Outdoor and unheated electrical cabinets collect condensation overnight, and damp terminals track and corrode. Cabinet builders need a finned strip heater, screwed low on the cabinet's upright back panel with the strip level, that keeps the air above its dew point by natural convection. It has no fan.

The cabinet supplies the thermostat, a 5 A fuse, a guard over live parts and the supply wires. The heater may run for days at a time or cycle on and off for years. The air can be damp, but no water is sprayed on it. An installer fits it with hand tools. Both supply wires arrive at one end and finish in No. 10 ring lugs. The panel is earthed, and any exposed dead metal on the heater must be earthed through its mounting. A failed heater is replaced whole.

The heater grows when hot, and the panel is thin sheet that must not be pushed out of shape.

| Target | Value |
|---|---|
| Power at 120 V, 60 Hz | 300 to 400 W |
| Length × width × height off the panel | at most 400 × 55 × 55 mm |
| Mass | at most 700 g |
| Panel screws (given) | two, M8 or 5/16 in, 327 mm apart |
| Gap between fins and panel | at least 10 mm |
| Push on each panel screw from heat growth | at most 400 N |
| Ring lug (given) | No. 10, up to 1 mm thick |
| Tightening torque on a terminal | up to 2 N m |
| Temperature where the lug sits | at most 250 °C, the wire's rating |
| Insulation test, live parts to case | 1,250 V AC for 60 s |
| Yearly volume | 10,000 |

# The design

**What the brief comes down to**

The heater must put about 350 W into still air from a small body, keep live wire away from earthed metal, and grow without pushing the panel out of shape. 350 W at 120 V is 2.9 A and about 41 ohm hot. The 5 A fuse carries that.

**1. Area comes from fins, not from a bigger strip**

A bare strip at the brief's limits, 55 mm wide and about 280 mm long between its mounts, has 2 × 55 × 280 = 30,800 mm², or 0.031 m². Thirty-six fins of 48 × 33 mm give about 0.09 m² on a strip only 38.1 mm wide.

The fins sit at 5 mm pitch, which leaves 4.5 mm gaps. They stand across the level strip, so the gaps run upright and air rises along both broad faces.

Mass sets the fin's thickness and pitch. At 0.5 mm a fin weighs 5.9 g, so the set is 212 g. At 0.8 mm the set would gain 127 g and take the heater past 740 g. A 3 mm pitch would need 60 fins and, even with shorter flanges, over 100 g more, which also fails.

The fins are stainless steel 304, like the sheath, so the two grow nearly alike. Aluminium conducts better, but it softens at the sheath's estimated 350 °C and would lose its grip.

**2. Four passes of wire, with both ends at the terminals**

The wire is 80/20 nickel-chromium, 0.4 mm thick and 8.67 ohm a metre. It is wound 3 mm across, at 1.32 mm pitch. Two hairpins in series give four legs of 134 turns:

- 4.51 m × 8.67 = 39.1 ohm cold, and about 4% more when hot, 40.7 ohm.
- 120² / 40.7 = 354 W.
- Wire loading is 354 W / (π × 0.04 cm × 451 cm) = 6.2 W/cm².

A single pass, wound at two wires' pitch, would hold about 2.5 m of 0.3 mm wire. That would be loaded to about 15 W/cm², and would end at the wrong end of the heater.

**3. Ceramic places the wire, and packed powder carries the heat**

Four steatite blocks, 35.8 × 5.7 × 45 mm, hold the legs in 3.4 mm passages. The thinnest ceramic over a passage is (5.7 − 3.4) / 2 = 1.15 mm.

The heated sheath sheds 354 W over 159 cm², or 2.2 W/cm². Across the 0.45 mm between core and sheath, still air would cost up to about 200 K (22,000 W/m² × 0.00045 m / 0.05 W/m K). Packed magnesium oxide, at about 1.7 W/m K, costs about 6 K. So the tube starts 8.5 mm high, is filled, and is pressed to 8.2 mm. That cuts the powder's section from 47 to 37 mm² and locks the core.

**4. The sheath is also the mounting**

The sheath is 304 tube with a 0.8 mm wall. Its ends are pressed shut into tabs 1.62 mm thick, flush with the underside. The tube keeps its girth, so a hollow bead stands at each edge of a tab. Welded end caps would seal better, but they would add pieces and still need mounting lugs.

**5. One end is fixed and the other slides**

The strip grows about 1.2 mm between its bolts. If both were tight on a stiff panel, each bracket's riser would bend 0.6 mm. Built in at both ends, it would see 3 × 193,000 × 0.6 × 1.5 / 24.5² = 870 MPa. Even a foot free to tilt would only halve this, and 304 yields at about 205 MPa.

So the terminal end is bolted tight, which also earths the sheath. The far tab slides under a shoulder bolt, whose two disc springs clamp it with about 130 N. They are 0.38 mm thick and reach only about 160 N when flat, so even at the ends of their tolerances they press with about 200 N. Dry stainless steel can reach a friction of about 0.8, so on two faces the tab moves at 2 × 0.8 × 200 = 320 N at most. Springs of 450 N could push with 720 N. The slot leaves 4.7 mm for growth.

**6. Brackets set the air gap**

Each bracket is a Z of 1.5 mm 304, 47 mm wide, with its seat 26 mm off the panel. That puts the fins 13.6 mm clear. The feet turn outward, so a driver reaches the screws past the strip's ends.

A toothed washer, 15 mm across, is spot welded on top of each foot, where the screw's head bites it. Under the foot it would lift the foot by 0.8 mm and let it tilt.

**7. Terminals that cannot turn inside**

Each 10-32 UNF stud screws into a 29 × 11.2 × 3 mm plate, keyed in a steatite terminal block. It is driven at 3 N m, above the 2 N m an installer may use. The pocket resists this with about 3,000 / 22.4 = 134 N at each side.

A bush centres the stud in the sheath's 9 mm hole, and a 2 mm mica washer insulates the clamp. A Belleville washer presses with 700 N over 0.11 mm of travel, so 0.025 mm of settling in the mica still leaves about 540 N. Straight wire between coil and stud keeps heat away from the lugs.

**Making 10,000 a year**

- Sheath: sawn from tube, drilled and pressed. No ceramic lies under the dies that shut the ends.
- Fins and brackets: progressive dies. Bracket bends have a 1.5 mm inside radius.
- Anchors and link: blanked from strip; the anchors are then drilled and tapped.
- Core blocks: extruded and fired, so they have one section throughout and a loose fit in the tube.
- Terminal block and bushes: dry-pressed and fired, with no undercut along the pressing axis.
- Mica washers and liner: die-cut. End plugs: cut from ceramic fibre board.
- Coils: wound and bent on a wire former, with one return bend so that they slide into closed passages.
- Studs and shoulder bolt: cold-headed, with rolled threads.
- Bought: nuts, flat, lock, toothed and Belleville washers, disc springs and the 1/4-20 bolt.

**Order of assembly**

1. Line up the core blocks and slide in both hairpins from the far end.
2. Weld the tails to the link and anchors, in the open.
3. Lay the terminal block over the anchors and cement the mica liner under it.
4. Shut and slot the empty sheath's terminal end. Push in a plug, then the core.
5. Fit the bushes and drive the studs. Add mica, flat and Belleville washers, and the lower nuts.
6. Vibrate in dry oxide and plug the far end. Press the faces, shut and slot that end, and dry in a furnace.
7. Press on the fins from the far end. The first goes to a stop, and each later one seats on the fingers of the one before. Laser spot weld the first and last.
8. Bolt on the brackets with their feet on a flat plate. Laser spot weld a toothed washer on each foot.
9. Add the lug washers and upper nuts, then test.

**Check against the brief**

| Target | Verdict |
|---|---|
| Power | Met: 354 W nominal, and 337 to 372 W with the wire's resistance at ±5%, within 300 to 400 W; 2.95 A on the 5 A fuse |
| Size | Met: 346 × 48 × 50 mm, over feet, fins and studs, within 400 × 55 × 55 mm |
| Mass | Met: at most about 650 g of the 700 g allowed (fins 212, sheath 167, ceramics and mica 97, brackets 73, other metal 54, oxide 48) |
| Panel screws | Met: 8.7 mm holes, 327 mm apart |
| Fin gap to panel | Met: 13.6 mm, where 10 mm is needed |
| Push on screws | To be tested: at a friction of 0.8, about 210 N nominal (2 × 0.8 × 130) and 320 N if the springs reach 200 N (2 × 0.8 × 200) |
| Ring lug | Met: 3.5 mm of stud above the nut with a 1 mm lug, about four threads |
| Terminal torque | To be tested: studs are driven at 3 N m |
| Lug temperature | To be tested: estimated 215 °C at the hotter stud |
| Insulation | Not met once damp, and to be tested dry on every heater: the sheath is not watertight, and a damp heater must be dried at low voltage before full use, but the thermostat can only give it 120 V. Before release, the pressed ends and the gaps round the mica washers and lower nuts must be sealed after drying, and the 1,250 V test repeated after damp storage and heat cycles. The sealant has still to be found: it must stand the sheath's 350 °C, and hold in air whose pressure about doubles by then (623 K / 293 K = 2.1) |
| Earthing through the mounting | To be tested, on a painted panel: the path runs through the tight bracket, its toothed washer and the screw to the panel's thread. The washers are welded to the feet, as an installer may forget loose ones. The heater's own metal has only about 0.004 ohm (0.00072 ohm mm × 365 mm / 70 mm²), so the contacts decide |
| Years of running and cycling | To be tested by heat cycles before release: the coil's estimated 600 °C is far below the 1,000 °C or so that 80/20 wire this thin stands, but the fins' grip, the springs' force and the sliding tab's wear are not yet shown |
| Volume | Met by the processes above: 10,000 a year is about 40 heaters a working day, and one progressive die makes their 1,440 fins in under an hour or so |

The sealant is not yet in the model.

Nor are stronger brackets. At 320 N, the most expected with these disc springs, the warm risers reach about 220 MPa if the feet stay flat, and up to 445 MPa if they tilt freely (320 × 24.5 / 17.6), so they may take a set. The brackets must change to quarter-hard 304, which yields at about 515 MPa cold, and its strength when warm must be checked.

**Trade-offs I accept**

- The studs are bare and rely on the cabinet's guard.
- There is no separate earth stud.
- The inside cannot be repaired.

design.py (build123d, millimetres) builds the pieces and their assembly, and ends with product, the parts list, where each made piece names the folder of its shop programs. Its other words: bodies: what moves as one, the first standing still; joins: how the copies of a body hold; flexible: thin and springy; order: each copy with the way it comes from, and how far; stands: false if it is held, hung or bolted down; mounted: what a wall, door or bench holds; set: formed after fitting; part_of: the larger machine; yearly: how many are made in a year; spec: the ratings, loads, sizes and flows of such a product; tools: tool points with their payload; fills: oil, gas, sand, potting or vacuum in a vessel, not drawn.

FILE: design.py
"""Finned strip enclosure heater. It lies along y, with the terminals toward -y."""

import math

from build123d import *


VOLTS, WATTS = 120, 350

# Sheath: a welded rectangular tube, with both ends pressed shut between two hollow beads
STRIP_L, STRIP_W, CORNER_R, WALL = 304.8, 38.1, 1.6, 0.8
# The tube is filled with 0.6 of room over and under the core; pressing its faces down to STRIP_H packs the oxide there by a fifth
TUBE_W, TUBE_H, TUBE_R = 38, 8.5, 1.8
STRIP_H = 8.2
BORE_W, BORE_H, BORE_R = STRIP_W - 2 * WALL, STRIP_H - 2 * WALL, CORNER_R - WALL
TAB_L, RAMP_L, BEAD_H, BEAD_LEAN, BLEND_W = 26, 10, 5.2, 80, 4
TAB_T = 2 * WALL + 0.02  # two walls and the seam between them
FULL_Y = STRIP_L / 2 - TAB_L - RAMP_L  # the tube keeps its full section this far from the middle
SEAM_W, SEAM_DEPTH = 0.4, 0.1
SLOT_L, SLOT_W, SLOT_Y = 12.7, 7.9, STRIP_L / 2 - 12.7
STUD_X, STUD_Y, STUD_STEP = 9, 44.5 - STRIP_L / 2, 19
STUDS = [(-STUD_X, STUD_Y), (STUD_X, STUD_Y + STUD_STEP)]
STUD_HOLE = 9

# Fins
FIN_W, FIN_H, FIN_T, FIN_R = 48, 33, 0.5, 5.5
FINS, FIN_PITCH, FIRST_FIN_Y = 36, 5, -73.5
FIN_SLOT_W, RELIEF_H, RELIEF_R = STRIP_W + 0.4, 11, 0.5
FLANGE_W, FLANGE_H, FLANGE_R = 35, 4, 0.5
FLANGE_GAP = STRIP_H - 0.04  # the flanges are drawn as they sit on the sheath
TOE_IN = 4  # degrees; the flanges leave the die 0.5 closer at their tips, and the sheath opens them to its own size
KNEE = FIN_T + FLANGE_R
FLANGE_ROOT = FLANGE_GAP / 2 + KNEE
# A stepped slit leaves two long fingers on the upper flange and one on the lower. They seat on the next fin's knees, and set the pitch
FINGER_W, SLIT_W, FINGER_H = 17, 0.8, FIN_PITCH + KNEE - math.sqrt(KNEE**2 - FLANGE_R**2)
FIN_YS = [FIRST_FIN_Y + i * FIN_PITCH for i in range(FINS)]
PILOT_D, PILOT_UP = 3, 11.5

# Brackets; their lengths run from the bolt
BRACKET_W, BRACKET_T, BRACKET_R = 47, 1.5, 1.5
SEAT_Z, SEAT_IN, RISER_OUT, FOOT_OUT = 26, 13, 12.5, 31.8
MOUNT_D, MOUNT_OUT = 8.7, 22.3  # for 5/16 in or M8 panel screws, 327 apart
TOOTH_D, TOOTH_BORE, TOOTH_T = 15, 8.4, 0.8  # a toothed washer on each foot, under the panel screw's head, for the earth path
BOLT_HOLE = 6.8
BOLT_Y = SLOT_Y + 1.5  # toward the slot's outer end, so that the strip can grow when hot

# Bracket fasteners: the terminal end is bolted tight, 1/4-20 UNC
BOLT_D, BOLT_PITCH, BOLT_AF, HEAD_H = 6.35, 1.27, 11.1, 4
BOLT_L, BOLT_NUT_H, LOCK_D, LOCK_BORE, LOCK_T = 12.7, 5.6, 12.4, 6.5, 1.6
# The far tab slides on a shoulder bolt as the strip grows by 1.2. Two disc springs, rim to rim, clamp it with 130 N
SPRING_D, SPRING_BORE, SPRING_H = 12.7, 6.5, 0.5  # each is 0.76 high when free and 0.38 when flat
SHOULDER_L, SHOULDER_THREAD_L = TAB_T + BRACKET_T + 2 * SPRING_H, 6.5  # its thread is 10-32 UNF

# Ceramics and mica inside the sheath
CORE_W, CORE_H, CORE_R = 35.8, 5.7, 0.8
PASS_PITCH, PASS_D = 9, 3.4
BLOCKS, BLOCK_L, CORE_Y = 4, 45, -75
PLUG_T = 2
PLUG_Y = FULL_Y - PLUG_T
TRAY_L, ROOF, POCKET_PLAY, MOUTH_W, MOUTH_L = PLUG_Y + CORE_Y, 2, 0.4, 31.5, 14
LINER_T, LINER_W = 1, 35

# Coils: two hairpins in series, 4.5 m of 80/20 nickel-chromium at 8.67 ohm a metre: 39.1 ohm cold and 40.7 hot, or 354 W at 120 V
WIRE_D, COIL_R, TURNS, COIL_PITCH = 0.4, 1.3, 134, 1.32
ELBOW_R, RETURN_OUT, COIL_Y = 0.6, 1.5, CORE_Y + 1
COIL_L = TURNS * COIL_PITCH
LEAD_X = [side * PASS_PITCH / 2 - COIL_R for side in (-1, 1)]  # where the wire leaves each leg
LINK_W, LINK_L, LINK_T, LINK_Y = 15, 4, 2 * ELBOW_R - WIRE_D, CORE_Y - 3.5

# Terminals: 10-32 UNF studs for No. 10 ring lugs
STUD_D, STUD_PITCH, STUD_L = 4.83, 0.794, 21.2
TAP_END, SHANK_L = 2.7, 4.5  # the thread in the anchor, and the plain shank over it
MICA_D, MICA_T = 16, 2
WASHER_D, WASHER_BORE, WASHER_T = 11.1, 5.2, 0.8
DISC_D, DISC_BORE, DISC_H = 9.5, 5, 0.8  # Belleville washers, 0.91 high when free, which press with 700 N at this height
LOCK_NUT_AF, LOCK_NUT_H, NUT_AF, NUT_H = 7.9, 2.8, 9.5, 3.2
ANCHOR_W = 2 * (PASS_PITCH - LEAD_X[0] - WIRE_D / 2 - STUD_X)  # its outer edge meets the coil's tail
ANCHOR_L, ANCHOR_T, ANCHOR_R, ANCHOR_Y, LAP = 29, 3, 1.5, STUD_Y + STUD_STEP / 2, 4
TAILS = [COIL_Y - ANCHOR_Y - ANCHOR_L / 2 + LAP, COIL_Y - LINK_Y + LINK_L / 2]  # straight wire, to the anchor and to the link
BUSH_D, BUSH_BORE, BUSH_L = STUD_HOLE - 0.3, 5, ROOF + WALL - 0.2  # it takes none of the clamp
NECK_D, NECK_L, MICA_BORE = 7.1, 1.8, 7.3

# Heights above the panel
AXIS_Z, TOP_Z = SEAT_Z + STRIP_H / 2, SEAT_Z + STRIP_H
TRAY_Z, TRAY_H = TOP_Z - WALL, ROOF + ANCHOR_T + POCKET_PLAY / 2
ANCHOR_Z = TRAY_Z - ROOF
LOCK_NUT_Z = TOP_Z + MICA_T + WASHER_T + DISC_H
LUG_Z = LOCK_NUT_Z + LOCK_NUT_H + WASHER_T
HEAD_Z, UNDER_Z = SEAT_Z + TAB_T, SEAT_Z - BRACKET_T


def sheath_section(pressed, inset):
    """From the full tube (pressed = 0) to the shut tab (1); inset = WALL gives the bore."""
    r, low = CORNER_R - inset, inset - STRIP_H / 2
    x, z = STRIP_W / 2 - CORNER_R, STRIP_H / 2 - CORNER_R
    crown = z - pressed * (STRIP_H - BEAD_H)
    floor = -low - pressed * (STRIP_H - TAB_T)
    blend = x - BLEND_W * (2 - pressed)
    with BuildSketch() as section:
        with BuildLine():
            Line((0, low), (x, low))
            CenterArc((x, -z), r, -90, 90)
            Line((x + r, -z), (x + r, crown))
            bead = CenterArc((x, crown), r, 0, 90 + BEAD_LEAN * pressed**2)
            Spline(bead @ 1, (blend, floor), tangents=(bead % 1, (-1, 0)))
            Polyline((blend, floor), (SEAM_W / 2, floor), (0, floor if inset else floor - SEAM_DEPTH))
            mirror(about=Plane.YZ)
        make_face()
    return section.face()


def ramp_sections(inset):
    return [Plane.XZ.offset(FULL_Y + RAMP_L * s) * sheath_section(s * (1 + 3 * s) / 4, inset) for s in (0, 0.25, 0.5, 0.75, 1)]


def stud_holes():
    """Through the upper wall only."""
    with BuildPart() as holes:
        with BuildSketch(), Locations(STUDS):
            Circle(STUD_HOLE / 2)
        extrude(amount=STRIP_H)
    return holes.part


def make_sheath():
    with BuildPart() as sheath:
        for inset, mode in ((0, Mode.ADD), (WALL, Mode.SUBTRACT)):
            ramp = ramp_sections(inset)
            extrude(ramp[0], FULL_Y, dir=(0, 1, 0), mode=mode)
            loft(ramp, mode=mode)
            extrude(ramp[-1], TAB_L, dir=(0, -1, 0), mode=mode)
        mirror(about=Plane.XZ)
        with BuildSketch(), Locations((0, -SLOT_Y), (0, SLOT_Y)):
            SlotOverall(SLOT_L, SLOT_W, rotation=90)
        extrude(amount=STRIP_H, both=True, mode=Mode.SUBTRACT)
        add(stud_holes(), mode=Mode.SUBTRACT)
    return sheath.part


def make_sheath_blank():
    """The open tube, before it is pressed and slotted."""
    with BuildPart() as tube:
        with BuildSketch(Plane.XZ):
            RectangleRounded(TUBE_W, TUBE_H, TUBE_R)
            offset(amount=-WALL, mode=Mode.SUBTRACT)
        extrude(amount=STRIP_L / 2, both=True)
        add(stud_holes(), mode=Mode.SUBTRACT)
    return tube.part


def make_fin():
    """Two flanges are bent up out of the slot, and grip the sheath's broad faces."""
    grip = FLANGE_GAP / 2
    with BuildPart() as fin:
        with BuildSketch(Plane.YZ):
            with BuildLine():
                Line((FLANGE_ROOT, 0), (FLANGE_ROOT, FIN_T))
                RadiusArc((FLANGE_ROOT, FIN_T), (grip + FIN_T, KNEE), FLANGE_R)
                Polyline((grip + FIN_T, KNEE), (grip + FIN_T, FINGER_H), (grip, FINGER_H), (grip, KNEE))
                RadiusArc((FLANGE_ROOT, 0), (grip, KNEE), KNEE)
            make_face()
        extrude(amount=FLANGE_W / 2, both=True)
        mirror(about=Plane.XZ)
        with BuildSketch(Plane.XY.offset(FLANGE_H)):
            with Locations((0, grip)):
                Rectangle(FINGER_W + 2 * SLIT_W, grip)
            with Locations((0, -grip)), GridLocations(FINGER_W + FLANGE_W, 0, 2, 1):
                Rectangle(FLANGE_W, grip)
        extrude(amount=FINGER_H, mode=Mode.SUBTRACT)
        with BuildSketch():
            RectangleRounded(FIN_W, FIN_H, FIN_R)
            Rectangle(FIN_SLOT_W, 2 * FLANGE_ROOT, mode=Mode.SUBTRACT)
            with GridLocations((FIN_SLOT_W + FLANGE_W) / 2, 0, 2, 1):
                RectangleRounded((FIN_SLOT_W - FLANGE_W) / 2, RELIEF_H, RELIEF_R, mode=Mode.SUBTRACT)
            with Locations((0, PILOT_UP)):
                Circle(PILOT_D / 2, mode=Mode.SUBTRACT)
        extrude(amount=FIN_T)
    return fin.part


def make_bracket():
    t = BRACKET_T
    with BuildPart() as bracket:
        with BuildSketch(Plane.YZ) as side:
            Polygon((-FOOT_OUT, 0), (t - RISER_OUT, 0), (t - RISER_OUT, SEAT_Z - t), (SEAT_IN, SEAT_Z - t),
                    (SEAT_IN, SEAT_Z), (-RISER_OUT, SEAT_Z), (-RISER_OUT, t), (-FOOT_OUT, t), align=None)
            knees = side.vertices().filter_by_position(Axis.X, -RISER_OUT, t - RISER_OUT).sort_by(Axis.Y)
            fillet([knees[0], knees[3]], BRACKET_R + t)
            fillet([knees[1], knees[2]], BRACKET_R)
        extrude(amount=BRACKET_W / 2, both=True)
        Hole(BOLT_HOLE / 2)
        with Locations((0, -MOUNT_OUT)):
            Hole(MOUNT_D / 2)
    return bracket.part


def make_coil():
    """A hairpin, which slides tails first into two passages: two coiled legs, joined by one return bend."""
    e, wall, (a, b) = ELBOW_R, WIRE_D / 2 + 0.01, LEAD_X
    out = COIL_L + RETURN_OUT
    with BuildPart() as coil:
        # The turns of each leg are drawn as a plain tube
        with BuildSketch(Plane.XZ.offset(WIRE_D / 2)), GridLocations(PASS_PITCH, 0, 2, 1):
            Circle(COIL_R + wall)
            Circle(COIL_R - wall, mode=Mode.SUBTRACT)
        extrude(amount=-COIL_L - WIRE_D)
        with BuildLine() as bend:
            TangentArc((a, COIL_L, 0), (a, COIL_L + e, e), tangent=(0, 0, 1))
            Line((a, COIL_L + e, e), (a, out, e))
            TangentArc((a, out, e), (b, out, e), tangent=(0, 1, 0))
            Line((b, out, e), (b, COIL_L + e, e))
            TangentArc((b, COIL_L + e, e), (b, COIL_L, 0), tangent=(0, -1, 0))
        with BuildSketch(), Locations((a, COIL_L)):
            Circle(WIRE_D / 2)
        sweep(path=bend.wire())
        for x, length in zip(LEAD_X, TAILS):
            with BuildLine() as tail:
                TangentArc((x, 0, 0), (x, -e, -e), tangent=(0, 0, -1))
                Line((x, -e, -e), (x, -length, -e))
            with BuildSketch(), Locations((x, 0)):
                Circle(WIRE_D / 2)
            sweep(path=tail.wire())
    return coil.part


def make_core_block():
    with BuildPart() as block:
        with BuildSketch(Plane.XZ):
            RectangleRounded(CORE_W, CORE_H, CORE_R)
            with GridLocations(PASS_PITCH, 0, 4, 1):
                Circle(PASS_D / 2, mode=Mode.SUBTRACT)
        extrude(amount=-BLOCK_L)
    return block.part


def make_terminal_block():
    """A tray, open below: two long pockets key the anchors, and the mouth takes the tails and the link."""
    with BuildPart() as tray:
        with BuildSketch(Plane.XZ.offset(PLUG_Y)), Locations((0, -TRAY_H / 2)):
            RectangleRounded(CORE_W, TRAY_H, CORE_R)
        extrude(amount=-TRAY_L)
        with BuildSketch(Plane.XY.offset(-ROOF)):
            with Locations((0, ANCHOR_Y)), GridLocations(2 * STUD_X, 0, 2, 1):
                RectangleRounded(ANCHOR_W + POCKET_PLAY, ANCHOR_L + POCKET_PLAY, ANCHOR_R)
            with Locations((0, CORE_Y)):
                RectangleRounded(MOUTH_W, 2 * MOUTH_L, ANCHOR_R / 3)
        extrude(amount=-TRAY_H, mode=Mode.SUBTRACT)
        with Locations(STUDS):
            Hole(STUD_HOLE / 2)
    return tray.part


def make_liner():
    """It floors the terminal block's pockets."""
    with BuildPart() as liner:
        with BuildSketch():
            Rectangle(LINER_W, TRAY_L)
        extrude(amount=LINER_T)
    return liner.part


def make_end_plug():
    """A dry wad of ceramic fibre, which the powder wedges against the ramp. It keeps the powder in, and lets damp dry out."""
    with BuildPart() as plug:
        with BuildSketch():
            RectangleRounded(BORE_W, BORE_H, BORE_R)
        extrude(amount=PLUG_T)
    return plug.part


def make_link():
    """It joins the two hairpins: one inner tail is welded under it, and the other on top."""
    with BuildPart() as link:
        with BuildSketch():
            RectangleRounded(LINK_W, LINK_L, LINK_T / 2)
        extrude(amount=LINK_T)
    return link.part


def make_anchor():
    """A buried nut plate, tapped 10-32 UNF. The coil's outer tail is welded along its edge."""
    with BuildPart() as anchor:
        with BuildSketch():
            RectangleRounded(ANCHOR_W, ANCHOR_L, ANCHOR_R)
        extrude(amount=ANCHOR_T)
        with Locations((0, -STUD_STEP / 2)):
            Hole(STUD_D / 2)
    return anchor.part


def make_stud():
    """A tap-end stud: the short thread is driven into the anchor until the plain shank jams in its mouth."""
    with BuildPart() as stud:
        with BuildSketch():
            Circle(STUD_D / 2)
        extrude(amount=STUD_L)
        chamfer(stud.edges().filter_by(GeomType.CIRCLE), STUD_PITCH / 2)
    return stud.part


def make_bush():
    """Its body lines the holes of sheath and terminal block, and its neck nests in the mica washer: 2.8 of creepage."""
    with BuildPart() as bush:
        with BuildSketch():
            Circle(BUSH_D / 2)
        extrude(amount=BUSH_L)
        with BuildSketch(Plane.XY.offset(BUSH_L)):
            Circle(NECK_D / 2)
        extrude(amount=NECK_L)
        Hole(BUSH_BORE / 2)
    return bush.part


def ring(outside, bore, height):
    with BuildPart() as piece:
        with BuildSketch():
            Circle(outside / 2)
            Circle(bore / 2, mode=Mode.SUBTRACT)
        extrude(amount=height)
    return piece.part


def hexagon(across, height, bore=0):
    """A nut or a bolt's head, with its corners chamfered at 30 degrees."""
    face, rim = 0.48 * across, 0.6 * across
    drop = (rim - face) * math.tan(math.radians(30))
    with BuildPart() as piece:
        with BuildSketch(Plane.XZ):
            Polygon((bore / 2, 0), (face, 0), (rim, drop), (rim, height - drop), (face, height), (bore / 2, height), align=None)
        revolve()
        with BuildSketch():
            RegularPolygon(across / 2, 6, major_radius=False)
        extrude(amount=height, mode=Mode.INTERSECT)
    return piece.part


def make_mica_washer():
    return ring(MICA_D, MICA_BORE, MICA_T)


def make_washer():
    return ring(WASHER_D, WASHER_BORE, WASHER_T)


def make_belleville_washer():
    return ring(DISC_D, DISC_BORE, DISC_H)  # pressed nearly flat


def make_lock_nut():
    return hexagon(LOCK_NUT_AF, LOCK_NUT_H, STUD_D)


def make_terminal_nut():
    return hexagon(NUT_AF, NUT_H, STUD_D)


def make_bolt():
    with BuildPart() as bolt:
        add(hexagon(BOLT_AF, HEAD_H))
        with BuildSketch():
            Circle(BOLT_D / 2)
        extrude(amount=-BOLT_L)
        chamfer(bolt.edges().sort_by(Axis.Z)[0], BOLT_PITCH / 2)
    return bolt.part


def make_shoulder_bolt():
    """Its nut is tightened against the shoulder, which sets the disc springs' height."""
    with BuildPart() as bolt:
        add(hexagon(BOLT_AF, HEAD_H))
        for d, length in ((BOLT_D, SHOULDER_L), (STUD_D, SHOULDER_L + SHOULDER_THREAD_L)):
            with BuildSketch():
                Circle(d / 2)
            extrude(amount=-length)
        chamfer(bolt.edges().sort_by(Axis.Z)[0], STUD_PITCH / 2)
    return bolt.part


def make_disc_spring():
    return ring(SPRING_D, SPRING_BORE, SPRING_H)  # its cone is drawn as a plain ring


def make_stiff_nut():
    return hexagon(NUT_AF, NUT_H, STUD_D)


def make_lock_washer():
    return ring(LOCK_D, LOCK_BORE, LOCK_T)


def make_toothed_washer():
    return ring(TOOTH_D, TOOTH_BORE, TOOTH_T)  # its teeth are drawn as a plain ring


def make_bracket_nut():
    return hexagon(BOLT_AF, BOLT_NUT_H, BOLT_D)


if __name__ == "__main__":
    fin, bracket, coil, block, plug = make_fin(), make_bracket(), make_coil(), make_core_block(), make_end_plug()
    anchor, bush, stud, mica = make_anchor(), make_bush(), make_stud(), make_mica_washer()
    washer, disc, lock_nut, nut = make_washer(), make_belleville_washer(), make_lock_nut(), make_terminal_nut()
    spring, toothed, pair = make_disc_spring(), make_toothed_washer(), ((-1, 0), (1, 180))
    assembly = Compound(children=[
        Location((0, 0, AXIS_Z)) * make_sheath(),  # Sheath-1
        *[Location((0, y, AXIS_Z), (90, 180, 0)) * fin for y in FIN_YS],  # Fin
        *[Location((0, side * BOLT_Y, 0), (0, 0, turn)) * bracket for side, turn in pair],  # Bracket
        *[Location((side * PASS_PITCH, COIL_Y, AXIS_Z), (0, turn, 0)) * coil for side, turn in pair],  # Coil
        Location((0, LINK_Y, AXIS_Z - LINK_T / 2)) * make_link(),  # Link-1
        *[Location((0, CORE_Y + i * BLOCK_L, AXIS_Z)) * block for i in range(BLOCKS)],  # Core block
        Location((0, 0, TRAY_Z)) * make_terminal_block(),  # Terminal block-1
        Location((0, CORE_Y - TRAY_L / 2, TRAY_Z - TRAY_H - LINER_T)) * make_liner(),  # Liner-1
        *[Location((0, side * PLUG_Y, AXIS_Z), (-90 * side, 0, 0)) * plug for side in (-1, 1)],  # End plug
        *[Location((side * STUD_X, ANCHOR_Y, ANCHOR_Z - ANCHOR_T), (0, 0, turn)) * anchor for side, turn in pair],  # Anchor
        *[Location((x, y, ANCHOR_Z)) * bush for x, y in STUDS],  # Bush
        *[Location((x, y, ANCHOR_Z - TAP_END)) * stud for x, y in STUDS],  # Stud
        *[Location((x, y, TOP_Z)) * mica for x, y in STUDS],  # Mica washer
        *[Location((x, y, z)) * washer for z in (TOP_Z + MICA_T, LUG_Z - WASHER_T) for x, y in STUDS],  # Washer
        *[Location((x, y, z)) * disc for z in (LOCK_NUT_Z - DISC_H, LUG_Z) for x, y in STUDS],  # Belleville washer
        *[Location((x, y, LOCK_NUT_Z), (0, 0, 30)) * lock_nut for x, y in STUDS],  # Lock nut
        *[Location((x, y, LUG_Z + DISC_H), (0, 0, 30)) * nut for x, y in STUDS],  # Terminal nut
        Location((0, -BOLT_Y, HEAD_Z)) * make_bolt(),  # Bolt-1
        Location((0, -BOLT_Y, UNDER_Z - LOCK_T)) * make_lock_washer(),  # Lock washer-1
        Location((0, -BOLT_Y, UNDER_Z - LOCK_T - BOLT_NUT_H)) * make_bracket_nut(),  # Bracket nut-1
        Location((0, BOLT_Y, HEAD_Z)) * make_shoulder_bolt(),  # Shoulder bolt-1
        *[Location((0, BOLT_Y, UNDER_Z - i * SPRING_H)) * spring for i in (1, 2)],  # Disc spring
        Location((0, BOLT_Y, HEAD_Z - SHOULDER_L - WASHER_T)) * washer,  # Washer-5
        Location((0, BOLT_Y, HEAD_Z - SHOULDER_L - WASHER_T - NUT_H)) * make_stiff_nut(),  # Stiff nut-1
        *[Location((0, side * (BOLT_Y + MOUNT_OUT), BRACKET_T)) * toothed for side in (-1, 1)],  # Toothed washer
    ])


def thread(male, d, pitch, end, start=0, y=0):
    return [{"male": male, "d": d, "pitch": pitch, "from": [0, y, start], "to": [0, y, end]}]


def both(name, first=1):
    return [f"{name}-{first}", f"{name}-{first + 1}"]


UP, DOWN, NEAR, FAR = [0, 0, 1], [0, 0, -1], [0, -1, 0], [0, 1, 0]
FIN_NAMES = [f"Fin-{i + 1}" for i in range(FINS)]
STAINLESS, NICHROME, STEATITE, MICA, FIBRE = "stainless steel 304", "nichrome", "ceramic steatite", "mica sheet", "ceramic fibre board"
IN_STAINLESS = {"material": STAINLESS, "finish": "stainless steel"}
IN_SPRING_STEEL = {"material": "stainless spring steel 301", "finish": "stainless steel"}
IN_STEATITE = {"material": STEATITE, "finish": "white ceramic"}
IN_MICA = {"material": MICA, "finish": "#c4c2bc mica"}

product = {
    "name": "Finned strip enclosure heater",
    "yearly": 10000,
    "pieces": {
        "Sheath": {"folder": "sheath", **IN_STAINLESS, "set": True},
        "Fin": {"folder": "fin", **IN_STAINLESS},
        "Bracket": {"folder": "bracket", **IN_STAINLESS},
        "Coil": {"folder": "coil", "material": NICHROME, "finish": "steel", "flexible": True},
        "Link": {"folder": "link", **IN_STAINLESS},
        "Core block": {"folder": "core_block", **IN_STEATITE},
        "Terminal block": {"folder": "terminal_block", **IN_STEATITE},
        "Bush": {"folder": "bush", **IN_STEATITE},
        "Liner": {"folder": "liner", **IN_MICA},
        "End plug": {"folder": "end_plug", "material": FIBRE, "finish": "white ceramic"},
        "Mica washer": {"folder": "mica_washer", **IN_MICA},
        "Anchor": {"folder": "anchor", **IN_STAINLESS, "threads": thread(False, STUD_D, STUD_PITCH, ANCHOR_T, y=-STUD_STEP / 2)},
        "Stud": {"folder": "stud", **IN_STAINLESS,
                 "threads": thread(True, STUD_D, STUD_PITCH, TAP_END) + thread(True, STUD_D, STUD_PITCH, STUD_L, TAP_END + SHANK_L)},
        "Washer": {"bought": "flat washer No. 10, light series, stainless", **IN_STAINLESS},
        "Belleville washer": {"bought": "Belleville spring washer No. 10, 3/8 x 0.030 in, 700 N as fitted, stainless", **IN_SPRING_STEEL},
        "Lock nut": {"bought": "small-pattern hex nut 10-32 UNF, stainless", **IN_STAINLESS, "threads": thread(False, STUD_D, STUD_PITCH, LOCK_NUT_H)},
        "Terminal nut": {"bought": "hex nut 10-32 UNF, stainless", **IN_STAINLESS, "threads": thread(False, STUD_D, STUD_PITCH, NUT_H)},
        "Bolt": {"bought": "hex bolt 1/4-20 UNC x 1/2, stainless", **IN_STAINLESS, "threads": thread(True, BOLT_D, BOLT_PITCH, -BOLT_L)},
        "Lock washer": {"bought": "spring lock washer 1/4, stainless", **IN_STAINLESS},
        "Bracket nut": {"bought": "hex nut 1/4-20 UNC, stainless", **IN_STAINLESS, "threads": thread(False, BOLT_D, BOLT_PITCH, BOLT_NUT_H)},
        "Shoulder bolt": {"folder": "shoulder_bolt", **IN_STAINLESS,
                          "threads": thread(True, STUD_D, STUD_PITCH, -SHOULDER_L - SHOULDER_THREAD_L, -SHOULDER_L - STUD_PITCH)},
        "Disc spring": {"bought": "disc spring for 1/4 in, 1/2 x 0.015 in, 130 N as fitted, stainless", **IN_SPRING_STEEL},
        "Stiff nut": {"bought": "all-metal prevailing-torque nut 10-32 UNF, stainless", **IN_STAINLESS, "threads": thread(False, STUD_D, STUD_PITCH, NUT_H)},
        "Toothed washer": {"bought": "internal-tooth lock washer M8, stainless", **IN_STAINLESS},
    },
    "bodies": {"heater": ["Sheath-1"]},
    "joins": [
        *[[coil, plate, "weld"] for coil, anchor in zip(both("Coil"), both("Anchor")) for plate in (anchor, "Link-1")],  # resistance welds, made in the open
        ["Liner-1", "Terminal block-1", "glue"],  # a dab of high-temperature cement, dried before the core goes in
        ["End plug-2", "Sheath-1", "crimp"],  # the faces are pressed down on it
        *[[name, "Sheath-1", "press"] for name in FIN_NAMES[1:-1]],
        *[[name, "Sheath-1", "weld"] for name in (FIN_NAMES[0], FIN_NAMES[-1])],  # pressed on, then laser spot welded: they lock the pack
        *[[name, foot, "weld"] for name, foot in zip(both("Toothed washer"), both("Bracket"))],  # laser spot welds
    ],
    "fills": [{"in": "Sheath-1", "of": "sand", "litres": 0.017}],
    "order": [
        {"group": "core", "steps": [
            {"put": ["Core block-1"]},
            *[{"put": [f"Core block-{i + 1}"], "from": FAR, "travel": 20} for i in range(1, BLOCKS)],
            {"put": both("Coil"), "from": FAR, "travel": COIL_L + 20},
            {"put": ["Link-1"], "from": NEAR, "travel": 15},
            {"put": both("Anchor"), "from": UP, "travel": 15},
            {"put": ["Terminal block-1"], "from": UP, "travel": 15},
            {"put": ["Liner-1"], "from": DOWN, "travel": 15},
        ]},
        {"put": ["Sheath-1"]},  # its terminal end has been shut on a mandrel, while empty; the far end is open
        {"put": ["End plug-1"], "from": FAR, "travel": STRIP_L},
        {"put": ["@core"], "from": FAR, "travel": STRIP_L},
        {"put": both("Bush"), "from": UP, "travel": 15},
        {"put": both("Stud"), "from": UP, "travel": 15},  # driven home at 3 N m by a stud driver; the lock nuts take 0.9
        {"put": both("Mica washer"), "from": UP, "travel": 20},
        {"put": both("Washer"), "from": UP, "travel": 20},
        {"put": both("Belleville washer"), "from": UP, "travel": 20},
        {"put": both("Lock nut"), "from": UP, "travel": 20},
        # Dry oxide is vibrated in. After the plug, the faces are pressed, the far end is shut, and the strip is dried in a furnace
        {"put": ["End plug-2"], "from": FAR, "travel": 45},
        *[{"put": [name], "from": FAR, "travel": STRIP_L / 2 - y + FIN_PITCH} for name, y in zip(FIN_NAMES, FIN_YS)],
        {"put": both("Bracket"), "from": DOWN, "travel": 30},
        {"put": ["Bolt-1", "Shoulder bolt-1"], "from": UP, "travel": 20},
        *[{"put": [name], "from": DOWN, "travel": 12} for name in ("Lock washer-1", "Bracket nut-1", *both("Disc spring"), "Washer-5", "Stiff nut-1")],
        {"put": both("Toothed washer"), "from": UP, "travel": 15},
        {"put": both("Washer", 3), "from": UP, "travel": 15},
        {"put": both("Belleville washer", 3), "from": UP, "travel": 15},
        {"put": both("Terminal nut"), "from": UP, "travel": 15},
    ],
    "stands": False,
    "mounted": both("Bracket"),
    "part_of": "electrical cabinet",  # which gives the thermostat, fuse, guard and supply wires, and earths the brackets
    "spec": {
        "volts": VOLTS, "watts": WATTS, "amps": round(WATTS / VOLTS, 1), "hz": 60, "cooling": "AN", "ip": 0,
        "ka": 5,  # the prospective current that the cabinet's fuse must clear; the heater breaks none itself
        "size": [346, 48, 50], "grams": 620,
        "hot": {"Coil-1": 600, "Coil-2": 600, "Sheath-1": 350},  # under the fins; the inner stud runs near 215 C and the tabs near 115 C
        "mates": [*[[name, "stud 10-32 UNF"] for name in both("Stud")], *[[name, "panel foot for a 5/16 in screw"] for name in both("Bracket")]],
        "swap": {"pull": UP, "grip": "Bracket-1", "release": "two panel screws and two terminal nuts", "live": False, "tools": True},
    },
}
